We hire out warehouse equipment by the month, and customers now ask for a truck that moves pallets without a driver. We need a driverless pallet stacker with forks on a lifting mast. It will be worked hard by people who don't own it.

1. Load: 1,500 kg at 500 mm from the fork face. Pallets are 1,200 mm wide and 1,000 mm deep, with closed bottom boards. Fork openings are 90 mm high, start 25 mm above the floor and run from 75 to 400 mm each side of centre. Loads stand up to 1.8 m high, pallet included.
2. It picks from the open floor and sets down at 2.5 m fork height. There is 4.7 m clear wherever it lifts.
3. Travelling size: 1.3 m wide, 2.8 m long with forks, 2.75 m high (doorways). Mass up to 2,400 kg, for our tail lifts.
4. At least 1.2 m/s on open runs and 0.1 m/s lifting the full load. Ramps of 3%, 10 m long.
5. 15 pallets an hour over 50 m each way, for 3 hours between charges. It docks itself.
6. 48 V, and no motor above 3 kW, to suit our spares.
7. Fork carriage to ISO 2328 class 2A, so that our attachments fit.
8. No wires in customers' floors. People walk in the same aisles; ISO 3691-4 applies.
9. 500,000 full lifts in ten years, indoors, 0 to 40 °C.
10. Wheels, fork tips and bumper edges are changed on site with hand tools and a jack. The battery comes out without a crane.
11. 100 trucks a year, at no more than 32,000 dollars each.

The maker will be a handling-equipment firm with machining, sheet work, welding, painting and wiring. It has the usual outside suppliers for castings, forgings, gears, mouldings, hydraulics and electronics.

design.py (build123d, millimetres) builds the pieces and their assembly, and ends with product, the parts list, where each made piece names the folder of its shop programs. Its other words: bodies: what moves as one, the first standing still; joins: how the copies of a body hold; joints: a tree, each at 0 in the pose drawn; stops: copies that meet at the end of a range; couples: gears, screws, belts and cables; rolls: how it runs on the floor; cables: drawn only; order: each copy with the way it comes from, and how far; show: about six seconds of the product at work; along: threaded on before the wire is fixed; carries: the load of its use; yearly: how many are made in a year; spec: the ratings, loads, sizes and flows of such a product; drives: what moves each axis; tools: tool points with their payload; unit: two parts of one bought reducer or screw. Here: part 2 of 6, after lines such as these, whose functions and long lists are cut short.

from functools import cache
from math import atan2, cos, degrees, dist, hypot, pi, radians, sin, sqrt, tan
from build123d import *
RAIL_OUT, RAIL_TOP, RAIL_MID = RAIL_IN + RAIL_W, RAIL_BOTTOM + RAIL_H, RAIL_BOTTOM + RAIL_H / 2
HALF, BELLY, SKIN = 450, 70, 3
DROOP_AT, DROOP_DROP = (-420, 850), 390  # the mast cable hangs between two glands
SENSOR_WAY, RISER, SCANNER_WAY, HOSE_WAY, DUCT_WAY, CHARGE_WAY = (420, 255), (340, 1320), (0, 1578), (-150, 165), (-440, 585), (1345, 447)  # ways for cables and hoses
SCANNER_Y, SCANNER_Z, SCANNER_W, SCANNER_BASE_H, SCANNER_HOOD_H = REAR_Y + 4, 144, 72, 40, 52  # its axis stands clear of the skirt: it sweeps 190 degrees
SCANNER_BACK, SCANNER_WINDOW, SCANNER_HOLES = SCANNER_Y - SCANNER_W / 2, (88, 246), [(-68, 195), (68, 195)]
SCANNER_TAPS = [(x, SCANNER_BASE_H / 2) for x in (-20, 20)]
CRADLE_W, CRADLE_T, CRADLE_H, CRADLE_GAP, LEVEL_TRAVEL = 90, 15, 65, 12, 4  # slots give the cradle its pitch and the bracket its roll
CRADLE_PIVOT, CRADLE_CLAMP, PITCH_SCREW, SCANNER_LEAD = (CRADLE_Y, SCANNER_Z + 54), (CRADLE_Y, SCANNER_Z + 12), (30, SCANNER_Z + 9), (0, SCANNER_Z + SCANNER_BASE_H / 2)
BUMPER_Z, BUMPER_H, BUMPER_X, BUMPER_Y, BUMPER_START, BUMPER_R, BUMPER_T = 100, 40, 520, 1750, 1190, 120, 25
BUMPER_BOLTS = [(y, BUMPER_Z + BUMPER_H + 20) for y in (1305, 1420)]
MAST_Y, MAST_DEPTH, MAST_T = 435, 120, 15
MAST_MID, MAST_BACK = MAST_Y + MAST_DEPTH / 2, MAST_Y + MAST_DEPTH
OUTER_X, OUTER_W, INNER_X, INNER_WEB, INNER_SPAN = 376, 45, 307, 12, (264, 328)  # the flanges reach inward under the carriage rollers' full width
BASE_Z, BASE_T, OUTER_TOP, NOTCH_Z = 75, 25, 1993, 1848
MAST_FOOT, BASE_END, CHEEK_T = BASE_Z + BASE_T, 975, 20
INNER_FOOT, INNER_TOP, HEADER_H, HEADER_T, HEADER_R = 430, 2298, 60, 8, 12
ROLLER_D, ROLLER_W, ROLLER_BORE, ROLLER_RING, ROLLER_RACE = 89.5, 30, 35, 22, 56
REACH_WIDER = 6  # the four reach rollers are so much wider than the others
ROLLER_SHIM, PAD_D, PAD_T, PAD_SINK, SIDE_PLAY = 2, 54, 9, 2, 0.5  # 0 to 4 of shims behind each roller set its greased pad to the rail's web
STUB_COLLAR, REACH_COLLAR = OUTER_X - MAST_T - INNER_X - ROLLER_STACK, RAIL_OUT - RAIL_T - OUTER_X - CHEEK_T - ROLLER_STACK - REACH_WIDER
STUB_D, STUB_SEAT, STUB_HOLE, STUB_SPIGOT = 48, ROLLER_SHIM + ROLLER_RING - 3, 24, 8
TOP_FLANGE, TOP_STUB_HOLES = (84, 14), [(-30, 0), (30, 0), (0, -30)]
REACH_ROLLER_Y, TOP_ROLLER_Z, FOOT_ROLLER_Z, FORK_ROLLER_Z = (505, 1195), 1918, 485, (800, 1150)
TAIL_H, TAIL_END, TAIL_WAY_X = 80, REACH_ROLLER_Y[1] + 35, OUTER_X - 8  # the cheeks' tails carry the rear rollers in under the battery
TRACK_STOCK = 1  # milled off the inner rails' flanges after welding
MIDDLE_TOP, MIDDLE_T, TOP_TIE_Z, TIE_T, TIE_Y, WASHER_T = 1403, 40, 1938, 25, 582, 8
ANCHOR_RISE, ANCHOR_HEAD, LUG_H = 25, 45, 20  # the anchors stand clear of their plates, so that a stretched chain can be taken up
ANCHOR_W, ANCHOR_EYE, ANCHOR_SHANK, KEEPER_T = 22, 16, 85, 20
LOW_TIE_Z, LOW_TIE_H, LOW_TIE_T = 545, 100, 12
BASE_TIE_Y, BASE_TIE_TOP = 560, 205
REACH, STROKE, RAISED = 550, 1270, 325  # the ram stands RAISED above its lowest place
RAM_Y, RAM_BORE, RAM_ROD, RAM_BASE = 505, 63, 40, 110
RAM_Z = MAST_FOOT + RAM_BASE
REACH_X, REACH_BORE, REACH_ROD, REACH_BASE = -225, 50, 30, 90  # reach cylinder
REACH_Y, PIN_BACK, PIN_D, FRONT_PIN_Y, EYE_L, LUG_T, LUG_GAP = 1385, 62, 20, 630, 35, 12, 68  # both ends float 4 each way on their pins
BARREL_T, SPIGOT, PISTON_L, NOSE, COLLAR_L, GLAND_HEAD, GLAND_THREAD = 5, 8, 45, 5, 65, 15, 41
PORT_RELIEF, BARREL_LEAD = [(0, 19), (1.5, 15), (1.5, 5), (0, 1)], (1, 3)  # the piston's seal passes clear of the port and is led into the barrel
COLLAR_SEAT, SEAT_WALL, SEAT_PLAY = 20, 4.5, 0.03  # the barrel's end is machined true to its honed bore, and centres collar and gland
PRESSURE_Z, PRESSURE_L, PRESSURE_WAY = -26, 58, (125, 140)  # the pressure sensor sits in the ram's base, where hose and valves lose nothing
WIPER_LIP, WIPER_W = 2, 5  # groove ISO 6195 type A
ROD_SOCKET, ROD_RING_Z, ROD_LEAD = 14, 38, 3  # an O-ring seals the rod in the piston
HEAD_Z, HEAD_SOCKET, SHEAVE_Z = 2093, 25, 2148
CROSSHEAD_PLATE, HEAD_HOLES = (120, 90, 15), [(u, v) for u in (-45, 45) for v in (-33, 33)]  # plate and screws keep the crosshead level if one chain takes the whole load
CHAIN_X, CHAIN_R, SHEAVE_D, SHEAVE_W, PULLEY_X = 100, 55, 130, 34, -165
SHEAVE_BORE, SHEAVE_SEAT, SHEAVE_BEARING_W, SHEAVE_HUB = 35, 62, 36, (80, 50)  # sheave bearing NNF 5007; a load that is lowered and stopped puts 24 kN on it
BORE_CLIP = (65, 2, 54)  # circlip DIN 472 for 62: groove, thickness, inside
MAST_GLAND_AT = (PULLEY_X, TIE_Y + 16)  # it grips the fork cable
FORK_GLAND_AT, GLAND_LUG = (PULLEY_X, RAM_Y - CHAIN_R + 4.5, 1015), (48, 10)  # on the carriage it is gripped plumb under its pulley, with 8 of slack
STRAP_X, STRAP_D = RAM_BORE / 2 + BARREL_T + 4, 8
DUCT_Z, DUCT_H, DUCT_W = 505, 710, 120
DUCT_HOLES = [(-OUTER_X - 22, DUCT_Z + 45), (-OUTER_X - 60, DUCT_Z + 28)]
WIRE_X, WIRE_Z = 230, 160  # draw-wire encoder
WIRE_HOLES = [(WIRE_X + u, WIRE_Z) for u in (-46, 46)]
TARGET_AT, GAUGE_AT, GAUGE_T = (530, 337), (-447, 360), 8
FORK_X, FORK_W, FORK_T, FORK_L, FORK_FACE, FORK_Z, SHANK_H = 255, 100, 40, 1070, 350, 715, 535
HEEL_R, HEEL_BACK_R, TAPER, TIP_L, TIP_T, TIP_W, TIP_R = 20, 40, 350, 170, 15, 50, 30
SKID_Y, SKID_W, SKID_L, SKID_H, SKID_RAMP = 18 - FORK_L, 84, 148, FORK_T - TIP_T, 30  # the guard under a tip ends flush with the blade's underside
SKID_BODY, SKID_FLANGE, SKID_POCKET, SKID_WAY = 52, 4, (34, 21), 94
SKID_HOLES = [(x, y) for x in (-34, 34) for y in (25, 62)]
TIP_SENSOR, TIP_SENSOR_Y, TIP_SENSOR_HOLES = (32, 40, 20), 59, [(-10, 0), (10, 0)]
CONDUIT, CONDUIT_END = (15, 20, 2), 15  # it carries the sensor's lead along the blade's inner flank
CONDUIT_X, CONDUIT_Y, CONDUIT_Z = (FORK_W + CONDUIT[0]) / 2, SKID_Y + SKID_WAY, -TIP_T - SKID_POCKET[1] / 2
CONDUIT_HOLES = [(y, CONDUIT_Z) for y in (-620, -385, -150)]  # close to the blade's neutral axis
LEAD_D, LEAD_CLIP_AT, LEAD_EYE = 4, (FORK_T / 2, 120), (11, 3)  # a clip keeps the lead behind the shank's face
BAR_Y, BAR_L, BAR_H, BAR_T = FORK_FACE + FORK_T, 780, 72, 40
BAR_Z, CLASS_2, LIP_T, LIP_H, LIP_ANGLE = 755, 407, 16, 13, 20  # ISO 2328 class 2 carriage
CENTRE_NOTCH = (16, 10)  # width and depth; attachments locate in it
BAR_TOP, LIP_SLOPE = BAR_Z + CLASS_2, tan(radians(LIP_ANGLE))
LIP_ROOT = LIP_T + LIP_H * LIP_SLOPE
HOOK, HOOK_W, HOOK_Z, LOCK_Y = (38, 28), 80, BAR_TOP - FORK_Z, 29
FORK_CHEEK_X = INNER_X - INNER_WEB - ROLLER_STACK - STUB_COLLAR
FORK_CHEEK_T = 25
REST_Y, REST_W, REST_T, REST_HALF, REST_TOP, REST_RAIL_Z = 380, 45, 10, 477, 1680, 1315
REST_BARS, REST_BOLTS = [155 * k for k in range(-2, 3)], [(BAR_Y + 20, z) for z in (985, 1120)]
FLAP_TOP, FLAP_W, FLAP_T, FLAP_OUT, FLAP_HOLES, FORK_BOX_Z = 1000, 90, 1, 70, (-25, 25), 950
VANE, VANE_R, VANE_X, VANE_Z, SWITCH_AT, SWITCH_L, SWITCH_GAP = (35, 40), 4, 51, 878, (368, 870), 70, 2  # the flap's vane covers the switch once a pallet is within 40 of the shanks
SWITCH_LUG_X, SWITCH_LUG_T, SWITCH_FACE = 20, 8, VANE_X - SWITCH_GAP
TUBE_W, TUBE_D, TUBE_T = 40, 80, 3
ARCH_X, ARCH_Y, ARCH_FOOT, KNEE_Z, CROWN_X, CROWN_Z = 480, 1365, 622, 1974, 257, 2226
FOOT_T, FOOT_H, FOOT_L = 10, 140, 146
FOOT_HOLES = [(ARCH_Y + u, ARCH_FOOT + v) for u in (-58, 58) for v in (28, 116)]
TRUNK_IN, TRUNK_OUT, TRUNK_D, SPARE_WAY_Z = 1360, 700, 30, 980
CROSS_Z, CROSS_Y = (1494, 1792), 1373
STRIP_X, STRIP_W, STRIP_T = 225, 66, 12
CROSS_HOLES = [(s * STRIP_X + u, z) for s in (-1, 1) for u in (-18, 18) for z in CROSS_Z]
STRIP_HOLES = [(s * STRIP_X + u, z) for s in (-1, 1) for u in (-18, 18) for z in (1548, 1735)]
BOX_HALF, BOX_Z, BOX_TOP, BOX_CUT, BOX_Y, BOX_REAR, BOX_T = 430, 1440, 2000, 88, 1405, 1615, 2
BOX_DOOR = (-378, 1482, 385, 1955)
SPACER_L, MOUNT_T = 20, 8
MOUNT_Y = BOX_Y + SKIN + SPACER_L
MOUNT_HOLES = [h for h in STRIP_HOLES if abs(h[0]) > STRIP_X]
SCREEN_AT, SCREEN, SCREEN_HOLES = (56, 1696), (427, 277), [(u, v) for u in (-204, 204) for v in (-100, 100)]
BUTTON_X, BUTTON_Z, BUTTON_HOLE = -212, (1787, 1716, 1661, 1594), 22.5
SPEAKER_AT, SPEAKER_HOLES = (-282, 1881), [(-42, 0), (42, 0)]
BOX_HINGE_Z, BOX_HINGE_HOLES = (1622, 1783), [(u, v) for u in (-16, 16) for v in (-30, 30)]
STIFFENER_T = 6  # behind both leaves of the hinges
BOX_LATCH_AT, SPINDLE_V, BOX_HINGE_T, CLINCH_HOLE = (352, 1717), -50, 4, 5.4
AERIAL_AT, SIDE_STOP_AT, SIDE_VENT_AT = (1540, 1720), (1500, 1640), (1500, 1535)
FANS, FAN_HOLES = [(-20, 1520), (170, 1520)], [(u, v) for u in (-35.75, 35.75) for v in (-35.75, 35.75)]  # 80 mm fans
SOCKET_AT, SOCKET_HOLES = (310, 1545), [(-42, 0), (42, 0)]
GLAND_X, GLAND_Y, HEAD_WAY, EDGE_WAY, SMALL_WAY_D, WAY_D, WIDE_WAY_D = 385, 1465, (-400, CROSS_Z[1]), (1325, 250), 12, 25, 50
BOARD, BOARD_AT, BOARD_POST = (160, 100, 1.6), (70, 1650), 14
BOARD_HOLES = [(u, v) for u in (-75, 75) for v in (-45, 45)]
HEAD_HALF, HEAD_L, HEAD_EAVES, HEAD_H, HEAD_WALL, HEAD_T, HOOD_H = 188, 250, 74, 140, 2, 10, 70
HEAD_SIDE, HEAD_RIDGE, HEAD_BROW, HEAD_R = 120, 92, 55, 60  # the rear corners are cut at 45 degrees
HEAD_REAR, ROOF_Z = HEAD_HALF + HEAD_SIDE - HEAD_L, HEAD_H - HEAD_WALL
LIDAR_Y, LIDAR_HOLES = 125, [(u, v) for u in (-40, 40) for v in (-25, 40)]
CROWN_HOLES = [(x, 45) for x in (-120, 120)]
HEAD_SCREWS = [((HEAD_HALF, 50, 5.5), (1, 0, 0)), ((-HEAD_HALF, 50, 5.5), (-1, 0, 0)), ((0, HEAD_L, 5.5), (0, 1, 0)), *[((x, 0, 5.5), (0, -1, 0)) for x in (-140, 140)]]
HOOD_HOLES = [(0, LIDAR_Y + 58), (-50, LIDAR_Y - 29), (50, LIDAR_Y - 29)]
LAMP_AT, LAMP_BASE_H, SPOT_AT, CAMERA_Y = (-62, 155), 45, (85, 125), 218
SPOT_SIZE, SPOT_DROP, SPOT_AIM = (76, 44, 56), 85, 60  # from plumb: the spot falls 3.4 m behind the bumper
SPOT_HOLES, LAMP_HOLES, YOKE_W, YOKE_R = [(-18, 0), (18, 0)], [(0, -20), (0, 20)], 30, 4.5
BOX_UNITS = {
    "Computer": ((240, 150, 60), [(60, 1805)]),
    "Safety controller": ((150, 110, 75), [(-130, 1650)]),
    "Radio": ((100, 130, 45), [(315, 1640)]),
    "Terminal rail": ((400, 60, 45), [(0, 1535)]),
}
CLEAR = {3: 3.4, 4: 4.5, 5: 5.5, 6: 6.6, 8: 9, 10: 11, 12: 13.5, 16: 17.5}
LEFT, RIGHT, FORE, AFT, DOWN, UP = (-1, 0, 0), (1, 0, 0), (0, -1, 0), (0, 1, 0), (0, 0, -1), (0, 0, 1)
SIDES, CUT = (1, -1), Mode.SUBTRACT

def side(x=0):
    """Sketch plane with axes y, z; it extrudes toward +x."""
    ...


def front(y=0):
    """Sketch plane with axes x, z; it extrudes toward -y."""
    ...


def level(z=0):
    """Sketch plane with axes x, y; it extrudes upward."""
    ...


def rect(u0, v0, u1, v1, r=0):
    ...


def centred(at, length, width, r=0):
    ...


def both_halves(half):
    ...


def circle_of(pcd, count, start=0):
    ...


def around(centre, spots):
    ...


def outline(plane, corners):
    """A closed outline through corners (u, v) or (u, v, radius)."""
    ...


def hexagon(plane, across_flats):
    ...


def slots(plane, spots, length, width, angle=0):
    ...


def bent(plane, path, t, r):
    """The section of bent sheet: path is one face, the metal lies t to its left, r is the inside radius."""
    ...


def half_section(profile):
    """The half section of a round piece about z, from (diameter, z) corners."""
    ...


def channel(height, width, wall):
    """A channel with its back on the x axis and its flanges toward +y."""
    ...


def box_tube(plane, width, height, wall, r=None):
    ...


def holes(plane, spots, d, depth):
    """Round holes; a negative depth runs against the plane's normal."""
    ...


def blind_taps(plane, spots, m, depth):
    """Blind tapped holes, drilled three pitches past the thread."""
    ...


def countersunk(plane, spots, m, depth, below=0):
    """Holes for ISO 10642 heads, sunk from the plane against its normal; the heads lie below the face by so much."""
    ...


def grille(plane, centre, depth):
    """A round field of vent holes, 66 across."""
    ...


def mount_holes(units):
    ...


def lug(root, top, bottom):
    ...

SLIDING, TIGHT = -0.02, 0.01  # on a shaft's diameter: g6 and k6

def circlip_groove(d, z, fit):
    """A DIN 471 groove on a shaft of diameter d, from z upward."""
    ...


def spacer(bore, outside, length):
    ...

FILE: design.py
def make_scanner_cradle():
    """The pitch screw tilts it one degree a turn about its upper screws; all four then clamp it"""
    with BuildPart() as cradle:
        face = front(SCANNER_BACK)
        extrude(outline(face, rect(-CRADLE_W / 2, SCANNER_Z, CRADLE_W / 2, SCANNER_Z + CRADLE_H)), CRADLE_T)
        holes(face, around((0, SCANNER_Z), SCANNER_TAPS), CLEAR[4], CRADLE_T)
        holes(face, [SCANNER_LEAD], 18, CRADLE_T)
        for s in SIDES:
            blind_taps(side(s * CRADLE_W / 2), [CRADLE_PIVOT, CRADLE_CLAMP], 5, -s * 12)
    return cradle.part


def bumper_path(out):
    x, y = BUMPER_X + out, BUMPER_Y + out
    return [(x, BUMPER_START), (x, y), (-x, y), (-x, BUMPER_START)]


def make_bumper_bar():
    with BuildPart() as bar:
        extrude(bent(level(), bumper_path(0), BUMPER_T, BUMPER_R - BUMPER_T), BUMPER_H)
    return bar.part


def make_bumper_arm():
    with BuildPart() as arm:
        (y0, _), (y1, _) = BUMPER_BOLTS
        width, half = 80, (y1 - y0) / 2
        extrude(box_tube(Plane((width / 2, -half - 25, 0), RIGHT, AFT), width, 40, 4), 2 * half + 50)
        holes(side(), [(-half, 0), (half, 0)], CLEAR[10], 4)
        holes(side(width), [(-half, 0), (half, 0)], 18, -4)
    return arm.part


# Reach carriage and outer mast

def make_mast_base():
    with BuildPart() as base:
        extrude(outline(level(), rect(-OUTER_X, MAST_Y, OUTER_X, BASE_END)), BASE_T)
        holes(level(), [(0, RAM_Y)], 31, BASE_T)
    return base.part


def make_base_tie():
    with BuildPart() as tie:
        extrude(outline(front(), rect(-OUTER_X, MAST_FOOT, OUTER_X, BASE_TIE_TOP)), -CHEEK_T)
        holes(front(), [HOSE_WAY, PRESSURE_WAY], WAY_D, -CHEEK_T)
        holes(front(), WIRE_HOLES, 5, -CHEEK_T)
    return tie.part


def make_reach_cheek():
    with BuildPart() as cheek:
        low, high = RAIL_MID - TAIL_H / 2, RAIL_MID + TAIL_H / 2
        tail = [(BASE_END, low, 14), (TAIL_END, low, 30), (TAIL_END, high, 30), (BASE_END, high, 40), (BASE_END - 50, 222, 40)]
        extrude(outline(side(), [(MAST_Y + 25, BASE_Z + 10), (BASE_END, BASE_Z + 10), *tail, (665, 222, 20), (608, 485, 20), (MAST_Y + 25, 485)]), CHEEK_T)
        holes(side(), around(TARGET_AT, [(28, -18), (28, 18)]), 6, CHEEK_T)
        holes(side(), [(y, RAIL_MID) for y in REACH_ROLLER_Y], STUB_HOLE, CHEEK_T)
    return cheek.part


def make_rod_lug():
    return lug(BASE_TIE_Y + CHEEK_T - FRONT_PIN_Y, 35, MAST_FOOT - RAIL_MID)


def make_outer_rail():
    with BuildPart() as rail:
        extrude(channel(MAST_DEPTH, OUTER_W, MAST_T), NOTCH_Z - MAST_FOOT)
    return rail.part


def make_roller_plate():
    """The top of the outer rail's web; the roller's stub drops into its notch, and three screws hold it there."""
    with BuildPart() as plate:
        half = MAST_DEPTH / 2
        extrude(outline(side(), [(MAST_T - half, NOTCH_Z), (half, NOTCH_Z), (half, OUTER_TOP), (MAST_T - half, OUTER_TOP, 5)]), MAST_T)
        extrude(slots(side(), [(0, TOP_ROLLER_Z + 60)], 120 + STUB_HOLE, STUB_HOLE, 90), MAST_T, mode=CUT)
        holes(side(), around((0, TOP_ROLLER_Z), TOP_STUB_HOLES), CLEAR[10], MAST_T)
    return plate.part


def make_top_tie():
    with BuildPart() as tie:
        extrude(outline(level(), both_halves([(OUTER_X - 45, TIE_Y + 23, 5), (OUTER_X - 45, MAST_BACK), (OUTER_X, MAST_BACK), (OUTER_X, MAST_MID + 20), (OUTER_X + 34, MAST_MID + 20, 4), (OUTER_X + 34, 680, 70)])), TIE_T)
    return tie.part


def make_middle_tie():
    """It carries the ram's saddle and the two fixed chain ends."""
    with BuildPart() as tie:
        anchor_y = RAM_Y + CHAIN_R
        extrude(outline(level(), both_halves([(24, RAM_Y + 20), (30, anchor_y - 22), (CHAIN_X + 4, anchor_y - 22, 10), (CHAIN_X + 45, TIE_Y), (OUTER_X - 45, TIE_Y, 5), (OUTER_X - 45, MAST_BACK), (OUTER_X, MAST_BACK), (OUTER_X, 660, 50)])), MIDDLE_T)
        holes(level(), [(0, RAM_Y)], RAM_BORE + 2 * BARREL_T, MIDDLE_T)
        holes(level(), [(s * CHAIN_X, anchor_y) for s in SIDES], CLEAR[16], MIDDLE_T)
        holes(level(), [MAST_GLAND_AT], 16, MIDDLE_T)
    return tie.part


def make_strap_plate():
    with BuildPart() as plate:
        extrude(outline(front(), centred((0, 17), 120, 34)), -12)
        holes(front(), [(s * STRAP_X, 17) for s in SIDES], CLEAR[8], -12)
    return plate.part


STRAP_Y, STRAP_Z = TIE_Y + 10, MIDDLE_TOP + 17


def stub(collar, flange=(), seat=STUB_SEAT):
    """A roller's stub: its spigot stands in the plate below z = 0, and the thrust pad's screw goes into its end."""
    with BuildPart() as pin:
        spigot, d, end = STUB_HOLE - 0.2, ROLLER_BORE + SLIDING, collar + seat
        revolve(half_section([(0, -STUB_SPIGOT), (spigot - 2, -STUB_SPIGOT), (spigot, 1 - STUB_SPIGOT), (spigot, 0), *(flange or [(STUB_D, 0)]), (STUB_D, collar), (d, collar), (d, end - 1), (d - 2, end), (0, end)]))
        blind_taps(level(end), [(0, 0)], 8, -18)
    return pin.part


def make_roller_stub():
    return stub(STUB_COLLAR)


def make_reach_stub():
    return stub(REACH_COLLAR, seat=STUB_SEAT + REACH_WIDER)


def make_top_stub():
    with BuildPart() as flanged:
        d, t = TOP_FLANGE
        add(stub(STUB_COLLAR, [(d, 0), (d, t), (STUB_D, t)]))
        holes(level(), TOP_STUB_HOLES, 10, t)
    return flanged.part


def make_thrust_pad():  # it holds the roller on its stub and takes the side thrust
    with BuildPart() as pad:
        revolve(half_section([(0, 0), (PAD_D, 0), (PAD_D, PAD_T - 1), (PAD_D - 4, PAD_T), (0, PAD_T)]))
        countersunk(level(PAD_T), [(0, 0)], 8, PAD_T, PAD_SINK)
    return pad.part


def make_clamp_washer():
    with BuildPart() as washer:
        revolve(half_section(rect(CLEAR[12], 0, 44, WASHER_T)))
    return washer.part


def make_cable_duct():
    with BuildPart() as duct:
        extrude(box_tube(Plane((-OUTER_X - DUCT_W / 2, MAST_MID, DUCT_Z)), DUCT_W, MAST_DEPTH, 5), DUCT_H)
        holes(front(MAST_Y), DUCT_HOLES, CLEAR[6], -5)
        holes(front(MAST_BACK), [DUCT_WAY], WAY_D, 5)
        holes(front(MAST_BACK), [DROOP_AT], 16, 5)
    return duct.part


def make_target_plate():
    with BuildPart() as plate:
        y, z = TARGET_AT
        extrude(bent(level(z - 35), [(0, y + 45), (0, y), (64, y)], SKIN, SKIN), 70)
        holes(side(), around(TARGET_AT, [(28, -18), (28, 18)]), CLEAR[6], SKIN)
    return plate.part


def make_gauge_bracket():
    with BuildPart() as bracket:
        x, z = GAUGE_AT
        extrude(outline(front(MAST_Y + 15), [(-OUTER_X, z - 35), (x - 45, z - 35, 4), (x - 45, z + 30, 4), (x + 45, z + 30, 4), (x + 45, z - 15), (-OUTER_X, z - 15)]), -GAUGE_T)
        holes(front(MAST_Y + 15), around(GAUGE_AT, [(-25, 0), (25, 0)]), CLEAR[4], -GAUGE_T)
        holes(front(MAST_Y + 15), [GAUGE_AT], 12, -GAUGE_T)
    return bracket.part


# Inner mast

# A rolled H profile is not stocked, so each rail is built up from three flats: the web is bevelled and welded through
# from both sides in a jig, the rail is straightened, and its tracks are then milled true
WEB_HALF = MAST_DEPTH / 2 - MAST_T - TRACK_STOCK


def make_inner_rail():
    """The rail's web; the origin lies on its outer face."""
    with BuildPart() as rail:
        extrude(outline(level(), rect(-INNER_WEB, -WEB_HALF, 0, WEB_HALF)), INNER_TOP - INNER_FOOT)
        holes(side(), [(0, FOOT_ROLLER_Z - INNER_FOOT)], STUB_HOLE, -INNER_WEB)
    return rail.part


def make_inner_rail_flange():
    """The web stands on the land between its two tracks."""
    with BuildPart() as flange:
        (inside, outside), track = (x - INNER_X for x in INNER_SPAN), WEB_HALF + TRACK_STOCK
        section = [(0, WEB_HALF), (0, track), (outside, track), (outside, MAST_DEPTH / 2), (inside, MAST_DEPTH / 2), (inside, track), (-INNER_WEB, track), (-INNER_WEB, WEB_HALF)]
        extrude(outline(level(), section), (INNER_TOP - INNER_FOOT) / 2, both=True)
    return flange.part


def make_mast_header():
    with BuildPart() as header:
        half = INNER_SPAN[0]
        extrude(box_tube(side(-half), MAST_DEPTH, HEADER_H, HEADER_T, HEADER_R), 2 * half)
        holes(level(-HEADER_H / 2), around((0, RAM_Y - MAST_MID), HEAD_HOLES), 8, HEADER_T)
    return header.part


def make_chain_keeper():  # it stands 5 above a sheave's flanges, so that a slack chain stays between them
    with BuildPart() as keeper:
        extrude(outline(level(), centred((0, 0), 40, 60)), -KEEPER_T)
    return keeper.part


def make_low_tie():
    with BuildPart() as tie:
        path = both_halves([(48, MAST_Y + 5), (153, MAST_BACK), (INNER_X - 2, MAST_BACK)])
        extrude(bent(level(), path[3:] + path[:3], LOW_TIE_T, 20), LOW_TIE_H)
        holes(front(MAST_BACK), [(WIRE_X, LOW_TIE_H / 2)], 6, -LOW_TIE_T)
    return tie.part


def make_ram_head():
    with BuildPart() as head:
        top = INNER_TOP - HEADER_H - CROSSHEAD_PLATE[2] - HEAD_Z
        revolve(half_section([(0, HEAD_SOCKET), (RAM_ROD + 0.1, HEAD_SOCKET), (RAM_ROD + 0.1, 1), (RAM_ROD + 2.1, 0), (62, 0), (64, 1), (64, top), (0, top)]))
        holes(side(-40), [(0, SHEAVE_Z - HEAD_Z)], SHEAVE_BORE, 80)
        holes(front(), [(0, HEAD_SOCKET / 2)], 8, 40)
    return head.part


def make_crosshead_plate():
    with BuildPart() as plate:
        length, width, thick = CROSSHEAD_PLATE
        extrude(outline(level(), centred((0, 0), length, width, 5)), -thick)
        holes(level(), HEAD_HOLES, CLEAR[8], -thick)
    return plate.part


AXLE_ENDS = (PULLEY_X - SHEAVE_BEARING_W / 2, CHAIN_X + SHEAVE_BEARING_W / 2)


def make_sheave_axle():
    with BuildPart() as axle:
        a, b, d = *AXLE_ENDS, SHEAVE_BORE + SLIDING
        revolve(half_section([(0, a - 6), (d - 2, a - 6), (d, a - 5), *circlip_groove(SHEAVE_BORE, a - 1.6, SLIDING), *circlip_groove(SHEAVE_BORE, b, SLIDING), (d, b + 5), (d - 2, b + 6), (0, b + 6)]))
    return axle.part


def make_sheave_spacer():
    """Its nose reaches into the sheave's hub, to the bearing's inner ring."""
    with BuildPart() as tube:
        bore, shoulder, end = SHEAVE_BORE + 0.5, CHAIN_X - SHEAVE_HUB[1] / 2 - 34, CHAIN_X - SHEAVE_BEARING_W / 2 - 32
        revolve(half_section([(bore, 0), (58, 0), (58, shoulder), (44, shoulder), (44, end), (bore, end)]))
    return tube.part


def make_pulley_spacer():
    return spacer(SHEAVE_BORE + 0.5, 44, -PULLEY_X - CHAIN_X - SHEAVE_BEARING_W)


def make_sheave():
    with BuildPart() as sheave:
        w, seat, tread, hub, end = SHEAVE_W / 2, SHEAVE_BEARING_W / 2, 2 * CHAIN_R - 16, SHEAVE_HUB[0], SHEAVE_HUB[1] / 2
        bore, root, clip = SHEAVE_SEAT - 0.03, BORE_CLIP[0], -seat - BORE_CLIP[1] - 0.15  # seat N7, groove DIN 472
        rim = [(tread, w - 5), (SHEAVE_D, w - 5), (SHEAVE_D, w - 1), (SHEAVE_D - 2, w), (hub, w), (hub, end - 1), (hub - 2, end)]
        revolve(half_section([*[(d, -z) for d, z in reversed(rim)], *rim, (SHEAVE_SEAT - 6, end), (SHEAVE_SEAT - 6, seat),
                              (bore, seat), (bore, -seat), (root, -seat), (root, clip), (bore, clip), (bore, 1 - end), (SHEAVE_SEAT + 2, -end)]))
    return sheave.part


# The two cylinders; each stands along z with its barrel's lower end on z = 0

def barrel_length(stroke):
    return SPIGOT + PISTON_L + stroke + NOSE


def gland_thread(bore):
    return {RAM_BORE: 68, REACH_BORE: 56}[bore]


def barrel(bore, stroke):
    with BuildPart() as tube:
        d, seat, top, (wider, lead) = bore + 2 * BARREL_T, bore + 2 * SEAT_WALL, barrel_length(stroke), BARREL_LEAD
        step = top - COLLAR_SEAT - 1
        revolve(half_section([(bore, 0), (d, 0), (d, step - 2), (seat, step), (seat, top), (bore + wider, top), (bore, top - lead)]))
    return tube.part


def base_top(bore):
    return [(bore + 2 * BARREL_T, 0), (bore - 0.2, 0), (bore - 0.2, SPIGOT - 1), (bore - 2.2, SPIGOT), (0, SPIGOT)]


PORT_Z = {RAM_BORE: -45, REACH_BORE: -26}
SPOT_FACE = {16: 3, 14: 3, 10: 1}  # depth of the flat seat on which an adaptor seals


def port(bore, m, z, s=1):
    """A spot-faced port with a pitch of 1.5, on the side s of x, drilled through to the axis."""
    holes(side(), [(0, z)], m / 2, s * bore)
    for d, depth in ((m - 1.5, 19), (m, 14), (24, 0)):
        holes(side(s * (bore / 2 + BARREL_T)), [(0, z)], d, -s * (depth + SPOT_FACE[m]))


def base_port(bore):
    """An M16 x 1.5 port on +x, and the passage from it to the piston."""
    holes(level(SPIGOT), [(0, 0)], 10, PORT_Z[bore] - SPIGOT - 10)
    port(bore, 16, PORT_Z[bore])


def make_ram_base():
    with BuildPart() as base:
        d, z = RAM_BORE + 2 * BARREL_T, -RAM_BASE
        revolve(half_section([(0, z - 15), (28, z - 15), (30, z - 14), (30, z), (d, z), *base_top(RAM_BORE)]))
        base_port(RAM_BORE)
        port(RAM_BORE, 14, PRESSURE_Z, -1)
        blind_taps(level(z - 15), [(0, 0)], 12, 24)
    return base.part


def make_reach_base():
    with BuildPart() as base:
        d = REACH_BORE + 2 * BARREL_T
        revolve(half_section([(0, -REACH_BASE), (d - 4, -REACH_BASE), (d, 2 - REACH_BASE), *base_top(REACH_BORE)]))
        base_port(REACH_BORE)
        holes(front(d), [(0, -PIN_BACK)], PIN_D, 2 * d)
    return base.part


def collar(bore):
    """Welded on the barrel's upper end, which is its z = 0; the gland screws into it."""
    with BuildPart() as ring:
        d, m, seat = bore + 20, gland_thread(bore), bore + 2 * SEAT_WALL + SEAT_PLAY
        revolve(half_section([(seat, 0.5 - COLLAR_SEAT), (seat + 1, -COLLAR_SEAT), (d - 4, -COLLAR_SEAT), (d, 2 - COLLAR_SEAT), (d, COLLAR_L), (m, COLLAR_L), (m, GLAND_THREAD), (m + 0.5, GLAND_THREAD), (m + 0.5, 35), (bore + 2, 35), (bore, 33),
                              *[(bore + wider, z) for wider, z in PORT_RELIEF], (bore, 0), (seat, 0)]))
        holes(side(), [(0, 10)], 10, d)
        holes(side(d / 2), [(0, 10)], 15, -SPOT_FACE[10])
    return ring.part


WIPER_TOP = COLLAR_L + GLAND_HEAD - WIPER_LIP


def gland(bore, rod):
    with BuildPart() as bush:
        d, m, land, guide, top = bore + 20, gland_thread(bore), bore - 0.06, rod + 0.1, COLLAR_L + GLAND_HEAD
        revolve(half_section([(guide + 2, -NOSE), (bore - 8, -NOSE), (bore - 8, 18), (land - 2, 18), (land, 20), (land, 23), (bore - 4.8, 23), (bore - 4.8, 27), (land, 27), (land, GLAND_THREAD + 1), (m, GLAND_THREAD + 1), (m, COLLAR_L - 5),
                              (m - 3, COLLAR_L - 5), (m - 3, COLLAR_L), (d, COLLAR_L), (d, top - 1), (d - 2, top), (rod + 5.5, top), (rod + 5.5, WIPER_TOP), (rod + 8, WIPER_TOP), (rod + 8, WIPER_TOP - WIPER_W), (guide, WIPER_TOP - WIPER_W),
                              (guide, 58), (1.2 * rod, 58), (1.2 * rod, 51), (guide, 51), (guide, 1 - NOSE)]))
        holes(level(top), circle_of(d - 12, 2), 5, -7)  # for a pin spanner
    return bush.part


def piston(bore, rod):
    with BuildPart() as disc:
        d, m, fit, floor, low, high = bore - 0.8, 16, rod + 0.05, PISTON_L - ROD_SOCKET, ROD_RING_Z - 1.25, ROD_RING_Z + 2.05
        revolve(half_section([(26, 0), (d - 2, 0), (d, 1), (d, 6), (bore - 3, 6), (bore - 3, 16), (d, 16), (d, 22), (bore - 8, 22), (bore - 8, 29), (d, 29), (d, PISTON_L - 1), (d - 2, PISTON_L), (fit + 1, PISTON_L), (fit, PISTON_L - 0.5),
                              (fit, high), (rod + 4, high), (rod + 4, low), (fit, low), (fit, floor), (CLEAR[m], floor), (CLEAR[m], 18), (26, 18)]))
    return disc.part


def piston_rod(d, length, ends):
    with BuildPart() as bar:
        revolve(half_section([(0, 0), (d - 1, 0), (d, ROD_LEAD), (d, length - ROD_LEAD), (d - 1, length), (0, length)]))
        for z, depth in [(0, 32), (length, -32)][:ends]:
            blind_taps(level(z), [(0, 0)], 16, depth)
    return bar.part


ROD_SEAT = SPIGOT + PISTON_L - ROD_SOCKET
REACH_ROD_L = REACH_Y - ROD_SEAT - FRONT_PIN_Y - EYE_L


def make_ram_barrel():
    return barrel(RAM_BORE, STROKE)


def make_reach_barrel():
    return barrel(REACH_BORE, REACH)


def make_ram_collar():
    return collar(RAM_BORE)


def make_reach_collar():
    return collar(REACH_BORE)


def make_ram_gland():
    return gland(RAM_BORE, RAM_ROD)


def make_reach_gland():
    return gland(REACH_BORE, REACH_ROD)


def make_ram_piston():
    return piston(RAM_BORE, RAM_ROD)


def make_reach_piston():
    return piston(REACH_BORE, REACH_ROD)


def make_ram_rod():
    return piston_rod(RAM_ROD, HEAD_Z + HEAD_SOCKET - RAM_Z - RAISED - ROD_SEAT, 1)


def make_reach_rod():
    return piston_rod(REACH_ROD, REACH_ROD_L, 2)


def make_rod_eye():
    with BuildPart() as eye:
        d = REACH_BORE + 2 * BARREL_T
        revolve(half_section([(0, -EYE_L - 26), (13, -EYE_L - 26), (16, -EYE_L - 24.5), (16, -EYE_L - 5), (13, -EYE_L - 5), (13, -EYE_L), (REACH_ROD + 4, -EYE_L), (d, 13 - EYE_L), (d, 24), (d - 4, 26), (0, 26)]))
        holes(front(d), [(0, 0)], PIN_D, 2 * d)
    return eye.part


PIN_GRIP = LUG_GAP + 2 * LUG_T + 0.8


def make_cylinder_pin():
    with BuildPart() as pin:
        fit, end = -0.05, PIN_GRIP + 6
        d = PIN_D + fit
        revolve(half_section([(0, -4), (26, -4), (26, 0), (d, 0), *circlip_groove(PIN_D, PIN_GRIP, fit), (d, end - 1), (d - 2, end), (0, end)]))
    return pin.part


# Fork carriage

def make_carriage_bar():
    """Its lip's top edge lies along x at the origin."""
    with BuildPart() as bar:
        extrude(outline(side(-BAR_L / 2), [(0, 0), (LIP_T, 0), (LIP_ROOT, -LIP_H), (BAR_T, -LIP_H), (BAR_T, -BAR_H), (0, -BAR_H)]), BAR_L)
        width, depth = CENTRE_NOTCH
        extrude(outline(level(), rect(-width / 2, 0, width / 2, BAR_T)), -depth, mode=CUT)
        holes(level(-LIP_H), [(s * x, LOCK_Y) for s in SIDES for x in (FORK_X - 100, FORK_X - 50, FORK_X, FORK_X + 50)], CLEAR[10], -14)
        for s in SIDES:
            blind_taps(side(s * BAR_L / 2), [(REST_BOLTS[1][0] - BAR_Y, REST_BOLTS[1][1] - BAR_TOP)], 12, -s * 25)
    return bar.part


def make_carriage_end():
    with BuildPart() as end:
        extrude(outline(side(), rect(BAR_Y, BAR_Z + BAR_H, BAR_Y + BAR_T, BAR_TOP - BAR_H)), 20)
        holes(side(), REST_BOLTS[:1], 12, 20)
    return end.part


def make_carriage_cheek():
    with BuildPart() as cheek:
        y, (low, high) = BAR_Y + BAR_T, FORK_ROLLER_Z
        extrude(outline(side(), [(y, BAR_Z + LIP_H + 2), (MAST_MID + 36, BAR_Z + LIP_H - 2, 20), (MAST_MID + 36, high + 34, 20), (y + 20, high + 34, 10), (y, BAR_TOP - LIP_H - 2)]), FORK_CHEEK_T)
        holes(side(), [(MAST_MID, z) for z in FORK_ROLLER_Z], STUB_HOLE, FORK_CHEEK_T)
    return cheek.part


def make_chain_lug():
    with BuildPart() as lug_plate:
        y = BAR_Y + BAR_T - RAM_Y + CHAIN_R
        extrude(outline(level(), [(-22, y), (22, y), (22, 20, 15), (-22, 20, 15)]), LUG_H)
        holes(level(), [(0, 0)], CLEAR[16], LUG_H)
    return lug_plate.part


def make_gland_lug():
    with BuildPart() as lug_plate:
        (width, thick), root = GLAND_LUG, FORK_CHEEK_T - FORK_CHEEK_X - PULLEY_X
        half = width / 2
        extrude(outline(level(), [(root, -half), (half, -half, 15), (half, half, 15), (root, half)]), -thick)
        holes(level(), [(0, 0)], 16, -thick)
    return lug_plate.part


def make_fork(s=1):
    """A forged fork arm ISO 2330 with its two hooks; its heel is upset and bent hot. The origin is where the blade's top meets the shank's face."""
    with BuildPart() as fork:
        tip, half = -FORK_L, FORK_W / 2
        extrude(outline(side(-half), [(tip, 0), (tip, -TIP_T), (tip + TIP_L, -TIP_T), (tip + TIP_L + TAPER, -FORK_T), (FORK_T, -FORK_T, HEEL_BACK_R), (FORK_T, SHANK_H), (0, SHANK_H), (0, 0, HEEL_R)]), FORK_W)
        extrude(outline(level(-FORK_T), both_halves([(TIP_W / 2, tip, TIP_R), (half, tip + half - TIP_W / 2, TIP_R), (half, FORK_T)])), FORK_T + SHANK_H, mode=Mode.INTERSECT)
        depth, height = HOOK
        hook = [(0, 0), (LIP_T + 0.5, 0), (LIP_ROOT + 0.5 - LIP_SLOPE, 1 - LIP_H), (depth, 1 - LIP_H), (depth, height), (0, height)]
        for seat, way in ((HOOK_Z, 1), (HOOK_Z - CLASS_2 - 0.5, -1)):
            extrude(outline(side(-HOOK_W / 2), [(FORK_T + y, seat + way * z) for y, z in hook][::way]), HOOK_W)
        holes(level(HOOK_Z + height), [(0, FORK_T + LOCK_Y)], 10, -height - LIP_H)
        holes(level(), around((0, SKID_Y), SKID_HOLES), 6, -TIP_T)
        blind_taps(side(-s * half), CONDUIT_HOLES + [LEAD_CLIP_AT], 5, s * 12)
    return fork.part


def make_left_fork():
    return make_fork(-1)


def make_tip_guard():
    """A skid with a ramp at each end. The sensor stands on its floor, behind the ramp; the conduit's elbow lies in the cross slot."""
    with BuildPart() as guard:
        ramp, (width, depth) = SKID_H / tan(radians(SKID_RAMP)), SKID_POCKET
        extrude(outline(side(-SKID_W / 2), [(0, 0), (ramp, -SKID_H), (SKID_L - ramp, -SKID_H), (SKID_L, 0)]), SKID_W)
        for s in SIDES:
            extrude(outline(level(-SKID_FLANGE), rect(s * SKID_BODY / 2, 0, s * SKID_W / 2, SKID_L)), -SKID_H, mode=CUT)
        extrude(outline(level(), rect(-width / 2, 0, width / 2, SKID_WAY)), -depth, mode=CUT)
        extrude(outline(level(), centred((0, SKID_WAY), SKID_W, CONDUIT[0] + 1)), -depth, mode=CUT)
        holes(level(), SKID_HOLES, CLEAR[6], -SKID_FLANGE)
        countersunk(Plane((0, TIP_SENSOR_Y, -SKID_H), RIGHT, DOWN), TIP_SENSOR_HOLES, 3, SKID_H - depth, 0.5)
    return guard.part


def conduit(length):
    """A tube along z, mitred at its lower end; the mitre's point lies on +x."""
    with BuildPart() as tube:
        extrude(box_tube(level(-CONDUIT[0]), *CONDUIT), length + CONDUIT[0])
        split(bisect_by=Plane((0, 0, 0), z_dir=(1, 0, 1)))
    return tube.part


def make_lead_conduit():
    with BuildPart() as tube:
        add(conduit(CONDUIT_END - CONDUIT_Y))
        for d, way in ((CLEAR[5], -1), (10.5, 1)):  # the wider holes let the screws' heads through
            holes(side(), [(0, y - CONDUIT_Y) for y, _ in CONDUIT_HOLES], d, way * CONDUIT[0])
    return tube.part


def make_conduit_elbow():
    return conduit(CONDUIT_X - SKID_POCKET[0] / 2)


def make_conduit_bush():
    with BuildPart() as bush:
        width, height, wall = CONDUIT
        extrude(outline(level(), centred((0, 0), width - 1, height - 1, 2 * wall)), 2)
        extrude(outline(level(), centred((0, 0), width - 2 * wall + 0.4, height - 2 * wall + 0.4, wall)), -8)
        holes(level(2), [(0, 0)], 2 * LEAD_D, -10)
    return bush.part


def rest_path():
    """The outer face of the backrest's frame, from the right foot to the left."""
    x = BAR_L / 2 + REST_T
    return both_halves([(x, 955), (x, 1170), (REST_HALF, 1285), (REST_HALF, REST_TOP, 50)])

def make_backrest_frame():
    with BuildPart() as frame:
        extrude(bent(front(REST_Y), rest_path(), REST_T, 50), -REST_W)
        for s in SIDES:
            holes(side(s * BAR_L / 2), REST_BOLTS, CLEAR[12], s * REST_T)
    return frame.part


def make_backrest_rail():
    with BuildPart() as rail:
        extrude(outline(side(REST_T - REST_HALF), rect(0, 0, REST_W, REST_T)), 2 * (REST_HALF - REST_T))
    return rail.part


def make_backrest_bar():
    with BuildPart() as bar:
        extrude(outline(level(), centred((0, 0), 8, 30)), REST_TOP - REST_RAIL_Z - 2 * REST_T)
    return bar.part


FLAP_POST_Y = BAR_Y + 6


def make_flap_post():
    with BuildPart() as post:
        extrude(outline(front(), rect(-FLAP_W / 2, BAR_Z + BAR_H, FLAP_W / 2, FLAP_TOP)), -15)
        holes(front(), [(x, FORK_BOX_Z) for x in FLAP_HOLES], 4, -15)
        blind_taps(level(FLAP_TOP), [(x, 7.5) for x in FLAP_HOLES], 5, -12)
    return post.part


def make_switch_lug():
    with BuildPart() as lug_plate:
        y, z = SWITCH_AT
        extrude(outline(side(), [(FLAP_POST_Y, z - 15), (FLAP_POST_Y, z + 15), (y - 13, z + 15, 8), (y - 13, z - 15, 8)]), SWITCH_LUG_T)
        holes(side(), [SWITCH_AT], 12, SWITCH_LUG_T)
    return lug_plate.part


def make_pallet_flap():
    """A leaf that a pallet presses back; the vane on its edge then passes before the switch."""
    with BuildPart() as flap:
        knee, foot = Vector(0, FORK_FACE + 5, FLAP_TOP + FLAP_T), Vector(0, FORK_FACE - FLAP_OUT, FORK_Z - 10)
        extrude(bent(side(-FLAP_W / 2), [(FLAP_POST_Y + 15, knee.Z), (knee.Y, knee.Z), (foot.Y, foot.Z)], FLAP_T, 30), FLAP_W)
        leaf, edge = Plane(foot + (knee - foot) * ((VANE_Z - foot.Z) / (knee.Z - foot.Z)), RIGHT, knee - foot), VANE_X + FLAP_T
        extrude(bent(leaf.offset(-VANE[1] / 2), [(0, 0), (edge, 0), (edge, VANE[0])], FLAP_T, VANE_R), VANE[1])
        holes(level(FLAP_TOP), [(x, FLAP_POST_Y + 7.5) for x in FLAP_HOLES], CLEAR[5], FLAP_T)
    return flap.part


# Arch

RAFTER_L = hypot(ARCH_X - CROWN_X, CROWN_Z - KNEE_Z)
RAFTER_ANGLE = degrees(atan2(ARCH_X - CROWN_X, CROWN_Z - KNEE_Z))  # from upright
KNEE_MITRE, CROWN_MITRE = RAFTER_ANGLE / 2, (90 - RAFTER_ANGLE) / 2


def arch_tube(length, start=0, end=0):
    """A tube along z with its outer side on +x, mitred at both ends."""
    with BuildPart() as tube:
        extrude(box_tube(level(-TUBE_W), TUBE_W, TUBE_D, TUBE_T), length + 2 * TUBE_W)
        split(bisect_by=Plane((0, 0, 0), z_dir=(sin(radians(start)), 0, cos(radians(start)))))
        split(bisect_by=Plane((0, 0, length), z_dir=(sin(radians(end)), 0, -cos(radians(end)))))
    return tube.part


def make_arch_post():
    with BuildPart() as post:
        add(arch_tube(KNEE_Z - ARCH_FOOT, 0, KNEE_MITRE))
        holes(side(), [(0, z - ARCH_FOOT) for z in (TRUNK_IN, SPARE_WAY_Z, TRUNK_OUT, HEAD_WAY[1])], WAY_D, -TUBE_W)
    return post.part


def make_arch_rafter():
    return arch_tube(RAFTER_L, KNEE_MITRE, CROWN_MITRE)


def make_arch_crown():
    with BuildPart() as crown:
        add(arch_tube(2 * CROWN_X, CROWN_MITRE, CROWN_MITRE))
        for d, way in ((CLEAR[6], 1), (12, -1)):  # the wider holes let the screws' heads through
            holes(side(), [(y - TUBE_D / 2, CROWN_X + x) for x, y in CROWN_HOLES], d, way * TUBE_W)
        holes(side(), [(0, CROWN_X)], WAY_D, TUBE_W)
        holes(side(), [(0, CROWN_X)], 12, -TUBE_W)
    return crown.part


def make_cross_bar():
    with BuildPart() as bar:
        half = ARCH_X - TUBE_W / 2
        extrude(box_tube(side(-half), TUBE_W, TUBE_D, TUBE_T), 2 * half)
        for d, way in ((CLEAR[8], -1), (14, 1)):
            holes(front(), sorted({(x, 0) for x, _ in CROSS_HOLES}), d, way * TUBE_W)
        holes(front(), [(HEAD_WAY[0], 0)], WAY_D, -TUBE_W)
    return bar.part


def make_arch_foot():
    with BuildPart() as foot:
        extrude(outline(side(), rect(ARCH_Y - FOOT_L / 2, ARCH_FOOT, ARCH_Y + FOOT_L / 2, ARCH_FOOT + FOOT_H, 5)), FOOT_T)
        holes(side(), FOOT_HOLES, CLEAR[10], FOOT_T)
        holes(side(), [(ARCH_Y, TRUNK_OUT)], TRUNK_D, FOOT_T)
    return foot.part


def make_box_strip():
    with BuildPart() as strip:
        extrude(outline(front(), rect(-STRIP_W / 2, CROSS_Z[0] - 20, STRIP_W / 2, CROSS_Z[1] + 20, 3)), STRIP_T)
        holes(front(), [(x - STRIP_X, z) for x, z in CROSS_HOLES if x > 0], 8, STRIP_T)
        holes(front(), [(x - STRIP_X, z) for x, z in STRIP_HOLES if x > 0], CLEAR[6], STRIP_T)
        holes(front(), [(0, 1712), (0, 1572)], 16, STRIP_T)
    return strip.part


# Control box

def box_outline(r=0):
    return both_halves([(BOX_HALF, BOX_Z), (BOX_HALF, BOX_TOP - BOX_CUT, r), (BOX_HALF - BOX_CUT, BOX_TOP, r)])


def door_outline(gap):
    x0, z0, x1, z1 = BOX_DOOR
    x0, z0, x1, z1, cut = x0 + gap, z0 + gap, x1 - gap, z1 - gap, 65
    return [(x0, z0, 3), (x1, z0, 3), (x1, z1 - cut), (x1 - cut, z1), (x0 + cut, z1), (x0, z1 - cut)]


def make_box_back():
    with BuildPart() as back:
        extrude(outline(front(BOX_Y), box_outline(2 * BOX_T)), -SKIN)
        holes(front(BOX_Y), STRIP_HOLES, CLEAR[6], -SKIN)
        holes(front(BOX_Y), [HEAD_WAY], WAY_D, -SKIN)
    return back.part


def make_box_shell():
    with BuildPart() as shell:
        extrude(bent(front(BOX_REAR - BOX_T), [p[:2] for p in box_outline()], BOX_T, BOX_T), BOX_REAR - BOX_T - BOX_Y - SKIN)
        for s in SIDES:
            wall = side(s * BOX_HALF)
            holes(wall, [SIDE_STOP_AT], BUTTON_HOLE, -s * BOX_T)
            holes(wall, [AERIAL_AT], 10.5, -s * BOX_T)
            grille(wall, SIDE_VENT_AT, -s * BOX_T)
    return shell.part


def make_box_floor():
    with BuildPart() as floor:
        extrude(outline(level(), rect(BOX_T - BOX_HALF, BOX_Y + SKIN, BOX_HALF - BOX_T, BOX_REAR - BOX_T)), BOX_T)
        for fan in FANS:
            grille(level(), fan, BOX_T)
            holes(level(), around(fan, FAN_HOLES), CLEAR[4], BOX_T)
        extrude(outline(level(), centred(SOCKET_AT, 66, 40, 2)), BOX_T, mode=CUT)
        holes(level(), around(SOCKET_AT, SOCKET_HOLES), CLINCH_HOLE, BOX_T)
        holes(level(), [(s * GLAND_X, GLAND_Y) for s in SIDES], 25.5, BOX_T)
    return floor.part


def box_hinge_holes(leaf):
    return [(BOX_DOOR[0] + u, z + v) for z in BOX_HINGE_Z for u, v in BOX_HINGE_HOLES if u * leaf > 0]


def make_box_frame():
    with BuildPart() as frame:
        extrude(outline(front(BOX_REAR), box_outline(2 * BOX_T)), BOX_T)
        extrude(outline(front(BOX_REAR), door_outline(0)), BOX_T, mode=CUT)
        holes(front(BOX_REAR), box_hinge_holes(-1), CLEAR[4], BOX_T)
    return frame.part


def make_door_rebate():  # the door shuts on it
    with BuildPart() as rebate:
        face = front(BOX_REAR - BOX_T)
        extrude(outline(face, door_outline(-10)), BOX_T)
        extrude(outline(face, door_outline(10)), BOX_T, mode=CUT)
        extrude(outline(face, rect(-BOX_HALF, BOX_Z, -300, BOX_TOP)), BOX_T, mode=CUT)
    return rebate.part


def make_hinge_strip():
    with BuildPart() as strip:
        face, x0, x1, top = front(BOX_REAR - BOX_T), BOX_T - BOX_HALF, BOX_DOOR[0] - 2, BOX_TOP - BOX_CUT - 2
        extrude(outline(face, [(x0, BOX_Z + BOX_T), (x1, BOX_Z + BOX_T), (x1, top + x1 - x0), (x0, top)]), STIFFENER_T)
        holes(face, box_hinge_holes(-1), 4, STIFFENER_T)
    return strip.part


def make_door_stiffener():  # it runs from the hinges above and below the screen
    with BuildPart() as stiffener:
        face, x0, x1, z = front(BOX_REAR - BOX_T), BOX_DOOR[0] + 4, 330, SCREEN_AT[1]
        extrude(outline(face, rect(x0, z - 160, x1, z + 147, 4)), STIFFENER_T)
        extrude(outline(face, rect(x0 + 70, z - 128, x1 + 30, z + 128, 20)), STIFFENER_T, mode=CUT)
        holes(face, box_hinge_holes(1), 4, STIFFENER_T)
    return stiffener.part


def make_box_door():
    with BuildPart() as door:
        face = front(BOX_REAR)
        extrude(outline(face, door_outline(2)), BOX_T)
        extrude(outline(face, centred(SCREEN_AT, SCREEN[0] - 40, SCREEN[1] - 24, 2)), BOX_T, mode=CUT)
        extrude(outline(face, centred(BOX_LATCH_AT, 22, 120, 2)), BOX_T, mode=CUT)
        holes(face, [(BUTTON_X, z) for z in BUTTON_Z], BUTTON_HOLE, BOX_T)
        holes(face, around(SCREEN_AT, SCREEN_HOLES) + around(BOX_LATCH_AT, [(0, -68), (0, 68)]) + around(SPEAKER_AT, SPEAKER_HOLES), CLEAR[4], BOX_T)
        holes(face, box_hinge_holes(1), CLEAR[4], BOX_T)
        grille(face, SPEAKER_AT, BOX_T)
    return door.part


def make_mounting_plate():
    with BuildPart() as plate:
        face = front(MOUNT_Y)
        extrude(outline(face, rect(-300, 1500, 368, 1883, 8)), -MOUNT_T)
        holes(face, MOUNT_HOLES, CLEAR[6], -MOUNT_T)
        holes(face, mount_holes(BOX_UNITS), 5, -MOUNT_T)
        holes(face, around(BOARD_AT, BOARD_HOLES), 4.2, -MOUNT_T)
    return plate.part


def make_output_board():
    with BuildPart() as board:
        extrude(outline(level(), centred((0, 0), *BOARD[:2])), BOARD[2])
        holes(level(), BOARD_HOLES, 3.2, BOARD[2])
    return board.part


# Navigation head; its origin is the middle of its front edge, on the crown of the arch

def head_plan(inset):
    shift = inset * tan(radians(22.5))
    return both_halves([(HEAD_HALF - inset, inset, 2), (HEAD_HALF - inset, HEAD_SIDE - shift, 3), (HEAD_REAR - shift, HEAD_L - inset, HEAD_R - inset)])


def make_head_plate():
    with BuildPart() as plate:
        inset = HEAD_WALL + 0.25
        extrude(outline(level(), head_plan(inset)), HEAD_T)
        holes(level(), CROWN_HOLES + around(SPOT_AT, SPOT_HOLES), 6, HEAD_T)
        countersunk(Plane((0, LIDAR_Y, 0), LEFT, DOWN), LIDAR_HOLES, 6, HEAD_T)
        holes(level(), [(x, CAMERA_Y) for x in (-10, 10)] + around(LAMP_AT, LAMP_HOLES), CLEAR[4], HEAD_T)
        holes(level(), [(0, TUBE_D / 2)], WAY_D, HEAD_T)
        holes(level(), [SPOT_AT, LAMP_AT], SMALL_WAY_D, HEAD_T)
        for point, way in HEAD_SCREWS:
            blind_taps(Plane(point, z_dir=way).offset(-inset), [(0, 0)], 4, -11)
    return plate.part


def head_screw_holes(rows):
    for point, way in rows:
        holes(Plane(point, z_dir=way), [(0, 0)], CLEAR[4], -HEAD_WALL)


def make_head_cover():
    """The wall round the sides and the rear; it rises along both slanted faces to carry the roof."""
    with BuildPart() as cover:
        extrude(bent(level(), both_halves([(HEAD_HALF, 0), (HEAD_HALF, HEAD_SIDE), (HEAD_REAR, HEAD_L, HEAD_R - HEAD_WALL)]), HEAD_WALL, HEAD_WALL), ROOF_Z)
        knee = (HEAD_HALF - HEAD_RIDGE) * sqrt(2) + 2
        for s in SIDES:
            slant = Plane((s * HEAD_HALF, HEAD_SIDE, 0), (-s, 1, 0), (1, s, 0))
            extrude(outline(slant, [(-HEAD_SIDE, HEAD_EAVES), (3, HEAD_EAVES), (knee, ROOF_Z), (-HEAD_SIDE, ROOF_Z)]), HEAD_SIDE, both=True, mode=CUT)
        extrude(slots(front(HEAD_L), [(0, 76)], 100, 40, 90), HEAD_WALL, mode=CUT)  # the camera's window
        head_screw_holes(HEAD_SCREWS[:3])
    return cover.part


def make_head_front():
    with BuildPart() as wall:
        half, rise = HEAD_HALF - HEAD_WALL, Vector(0, HEAD_BROW, ROOF_Z - HEAD_EAVES)
        extrude(bent(side(-half), [(HEAD_BROW, ROOF_Z), (0, HEAD_EAVES), (0, 0)], HEAD_WALL, HEAD_WALL), 2 * half)
        brow = Plane((0, 0, HEAD_EAVES), RIGHT, Vector(RIGHT).cross(rise))
        for s in SIDES:
            extrude(outline(brow, [(s * half, 1.6), (s * half, rise.length), (s * (HEAD_RIDGE - 2), rise.length)]), -HEAD_WALL, mode=CUT)
        head_screw_holes(HEAD_SCREWS[3:])
    return wall.part


def make_head_roof():
    with BuildPart() as roof:
        rear = HEAD_SIDE + HEAD_HALF - HEAD_RIDGE
        extrude(bent(front(), both_halves([(-HEAD_HALF, HEAD_EAVES), (-HEAD_RIDGE, ROOF_Z)]), HEAD_WALL, HEAD_WALL), -HEAD_L)
        extrude(outline(level(HEAD_H), rect(-HEAD_RIDGE, 0, HEAD_RIDGE, HEAD_BROW - 1)), -5, mode=CUT)
        for s in SIDES:
            fall = Vector(s * (HEAD_HALF - HEAD_RIDGE), 0, HEAD_EAVES - ROOF_Z)
            slope = Plane((s * HEAD_RIDGE, 0, ROOF_Z), fall, fall.cross(Vector(AFT)))
            for edge, ridge_y, eaves_y in ((0, HEAD_BROW - 1, 0.5), (HEAD_L, rear, HEAD_SIDE + 1)):
                extrude(outline(slope, [(-2, edge), (-2, ridge_y), (2, ridge_y), (fall.length, eaves_y), (fall.length, edge)]), 5, both=True, mode=CUT)
            extrude(outline(level(HEAD_H), [(s * HEAD_RIDGE, rear), (s * (HEAD_RIDGE - 3), rear), (s * HEAD_REAR, HEAD_L, HEAD_R), (0, HEAD_L), (0, HEAD_L + 1), (s * HEAD_RIDGE, HEAD_L + 1)]), -5, mode=CUT)
        holes(level(HEAD_H), [(0, LIDAR_Y)], 96, -HEAD_WALL)
        holes(level(HEAD_H), HOOD_HOLES, CLEAR[4], -HEAD_WALL)
    return roof.part


def make_lidar_hood():
    with BuildPart() as hood:
        extrude(outline(level(), [(*corner, 5) for corner in around((0, LIDAR_Y), circle_of(144, 8, 22.5))]), 4)
        countersunk(level(4), HOOD_HOLES, 4, 4)
    return hood.part


def make_spot_yoke():
    """Two screws clamp the lamp between its ears at the angle to which it is set."""
    with BuildPart() as yoke:
        x, end = SPOT_SIZE[0] / 2 + SKIN, -SPOT_DROP - YOKE_W / 2
        extrude(bent(front(YOKE_W / 2), [(x, end), (x, 0), (-x, 0), (-x, end)], SKIN, YOKE_R), YOKE_W)
        holes(side(-x), [(0, -SPOT_DROP)], CLEAR[6], 2 * x)
        holes(level(), SPOT_HOLES, CLEAR[6], -SKIN)
        holes(level(), [(0, 0)], SMALL_WAY_D, -SKIN)
    return yoke.part


# Standard parts

SOCKET_HEAD = {3: (5.5, 2.5), 4: (7, 3), 5: (8.5, 4), 6: (10, 5), 8: (13, 6), 10: (16, 8), 12: (18, 10), 16: (24, 14)}  # across, key
ACROSS_FLATS = {5: 8, 6: 10, 8: 13, 10: 16, 12: 18, 16: 24}


@cache
def screw(standard):
    """A screw by its standard's name; the shank points to -z."""
    kind, size = standard.split()
    d, length = map(float, size.lstrip("M").split("x"))
    shank = [(0, -length), (d - 0.8, -length), (d, 0.4 - length)]
    with BuildPart() as part:
        if kind == "ISO4017":
            revolve(half_section([*shank, (d, 0), (0, 0)]))
            extrude(hexagon(level(), ACROSS_FLATS[d]), {6: 4, 8: 5.3, 10: 6.4, 12: 7.5, 16: 10}[d])
        else:
            across, key = SOCKET_HEAD[d]
            head = {"ISO4762": [(d, 0), (across, 0), (across, 0.9 * d), (across - 0.2 * d, d)],
                    "ISO7380": [(d, 0), ({3: 5.7, 4: 7.6}.get(d, 1.75 * d + (d == 5) * 0.75), 0), (1.6 * d, 0.22 * d), (0.8 * d, 0.55 * d)],
                    "ISO10642": [(d, -0.62 * d), (2.24 * d, 0)], "ISO4026": [(d, 0)]}[kind]
            revolve(half_section([*shank, *head, (0, head[-1][1])]))
            extrude(hexagon(level(head[-1][1]), key if kind == "ISO4762" else 0.6 * d), -0.4 * d, mode=CUT)
    return part.part


def nut(m, height, across_flats=None):
    with BuildPart() as part:
        extrude(hexagon(level(), across_flats or ACROSS_FLATS[m]), height)
        holes(level(), [(0, 0)], m, height)
    return part.part


def round_part(profile):
    with BuildPart() as part:
        revolve(half_section(profile))
    return part.part


def ring(bore, outside, height, z=0):
    return round_part(rect(bore, z, outside, z + height))
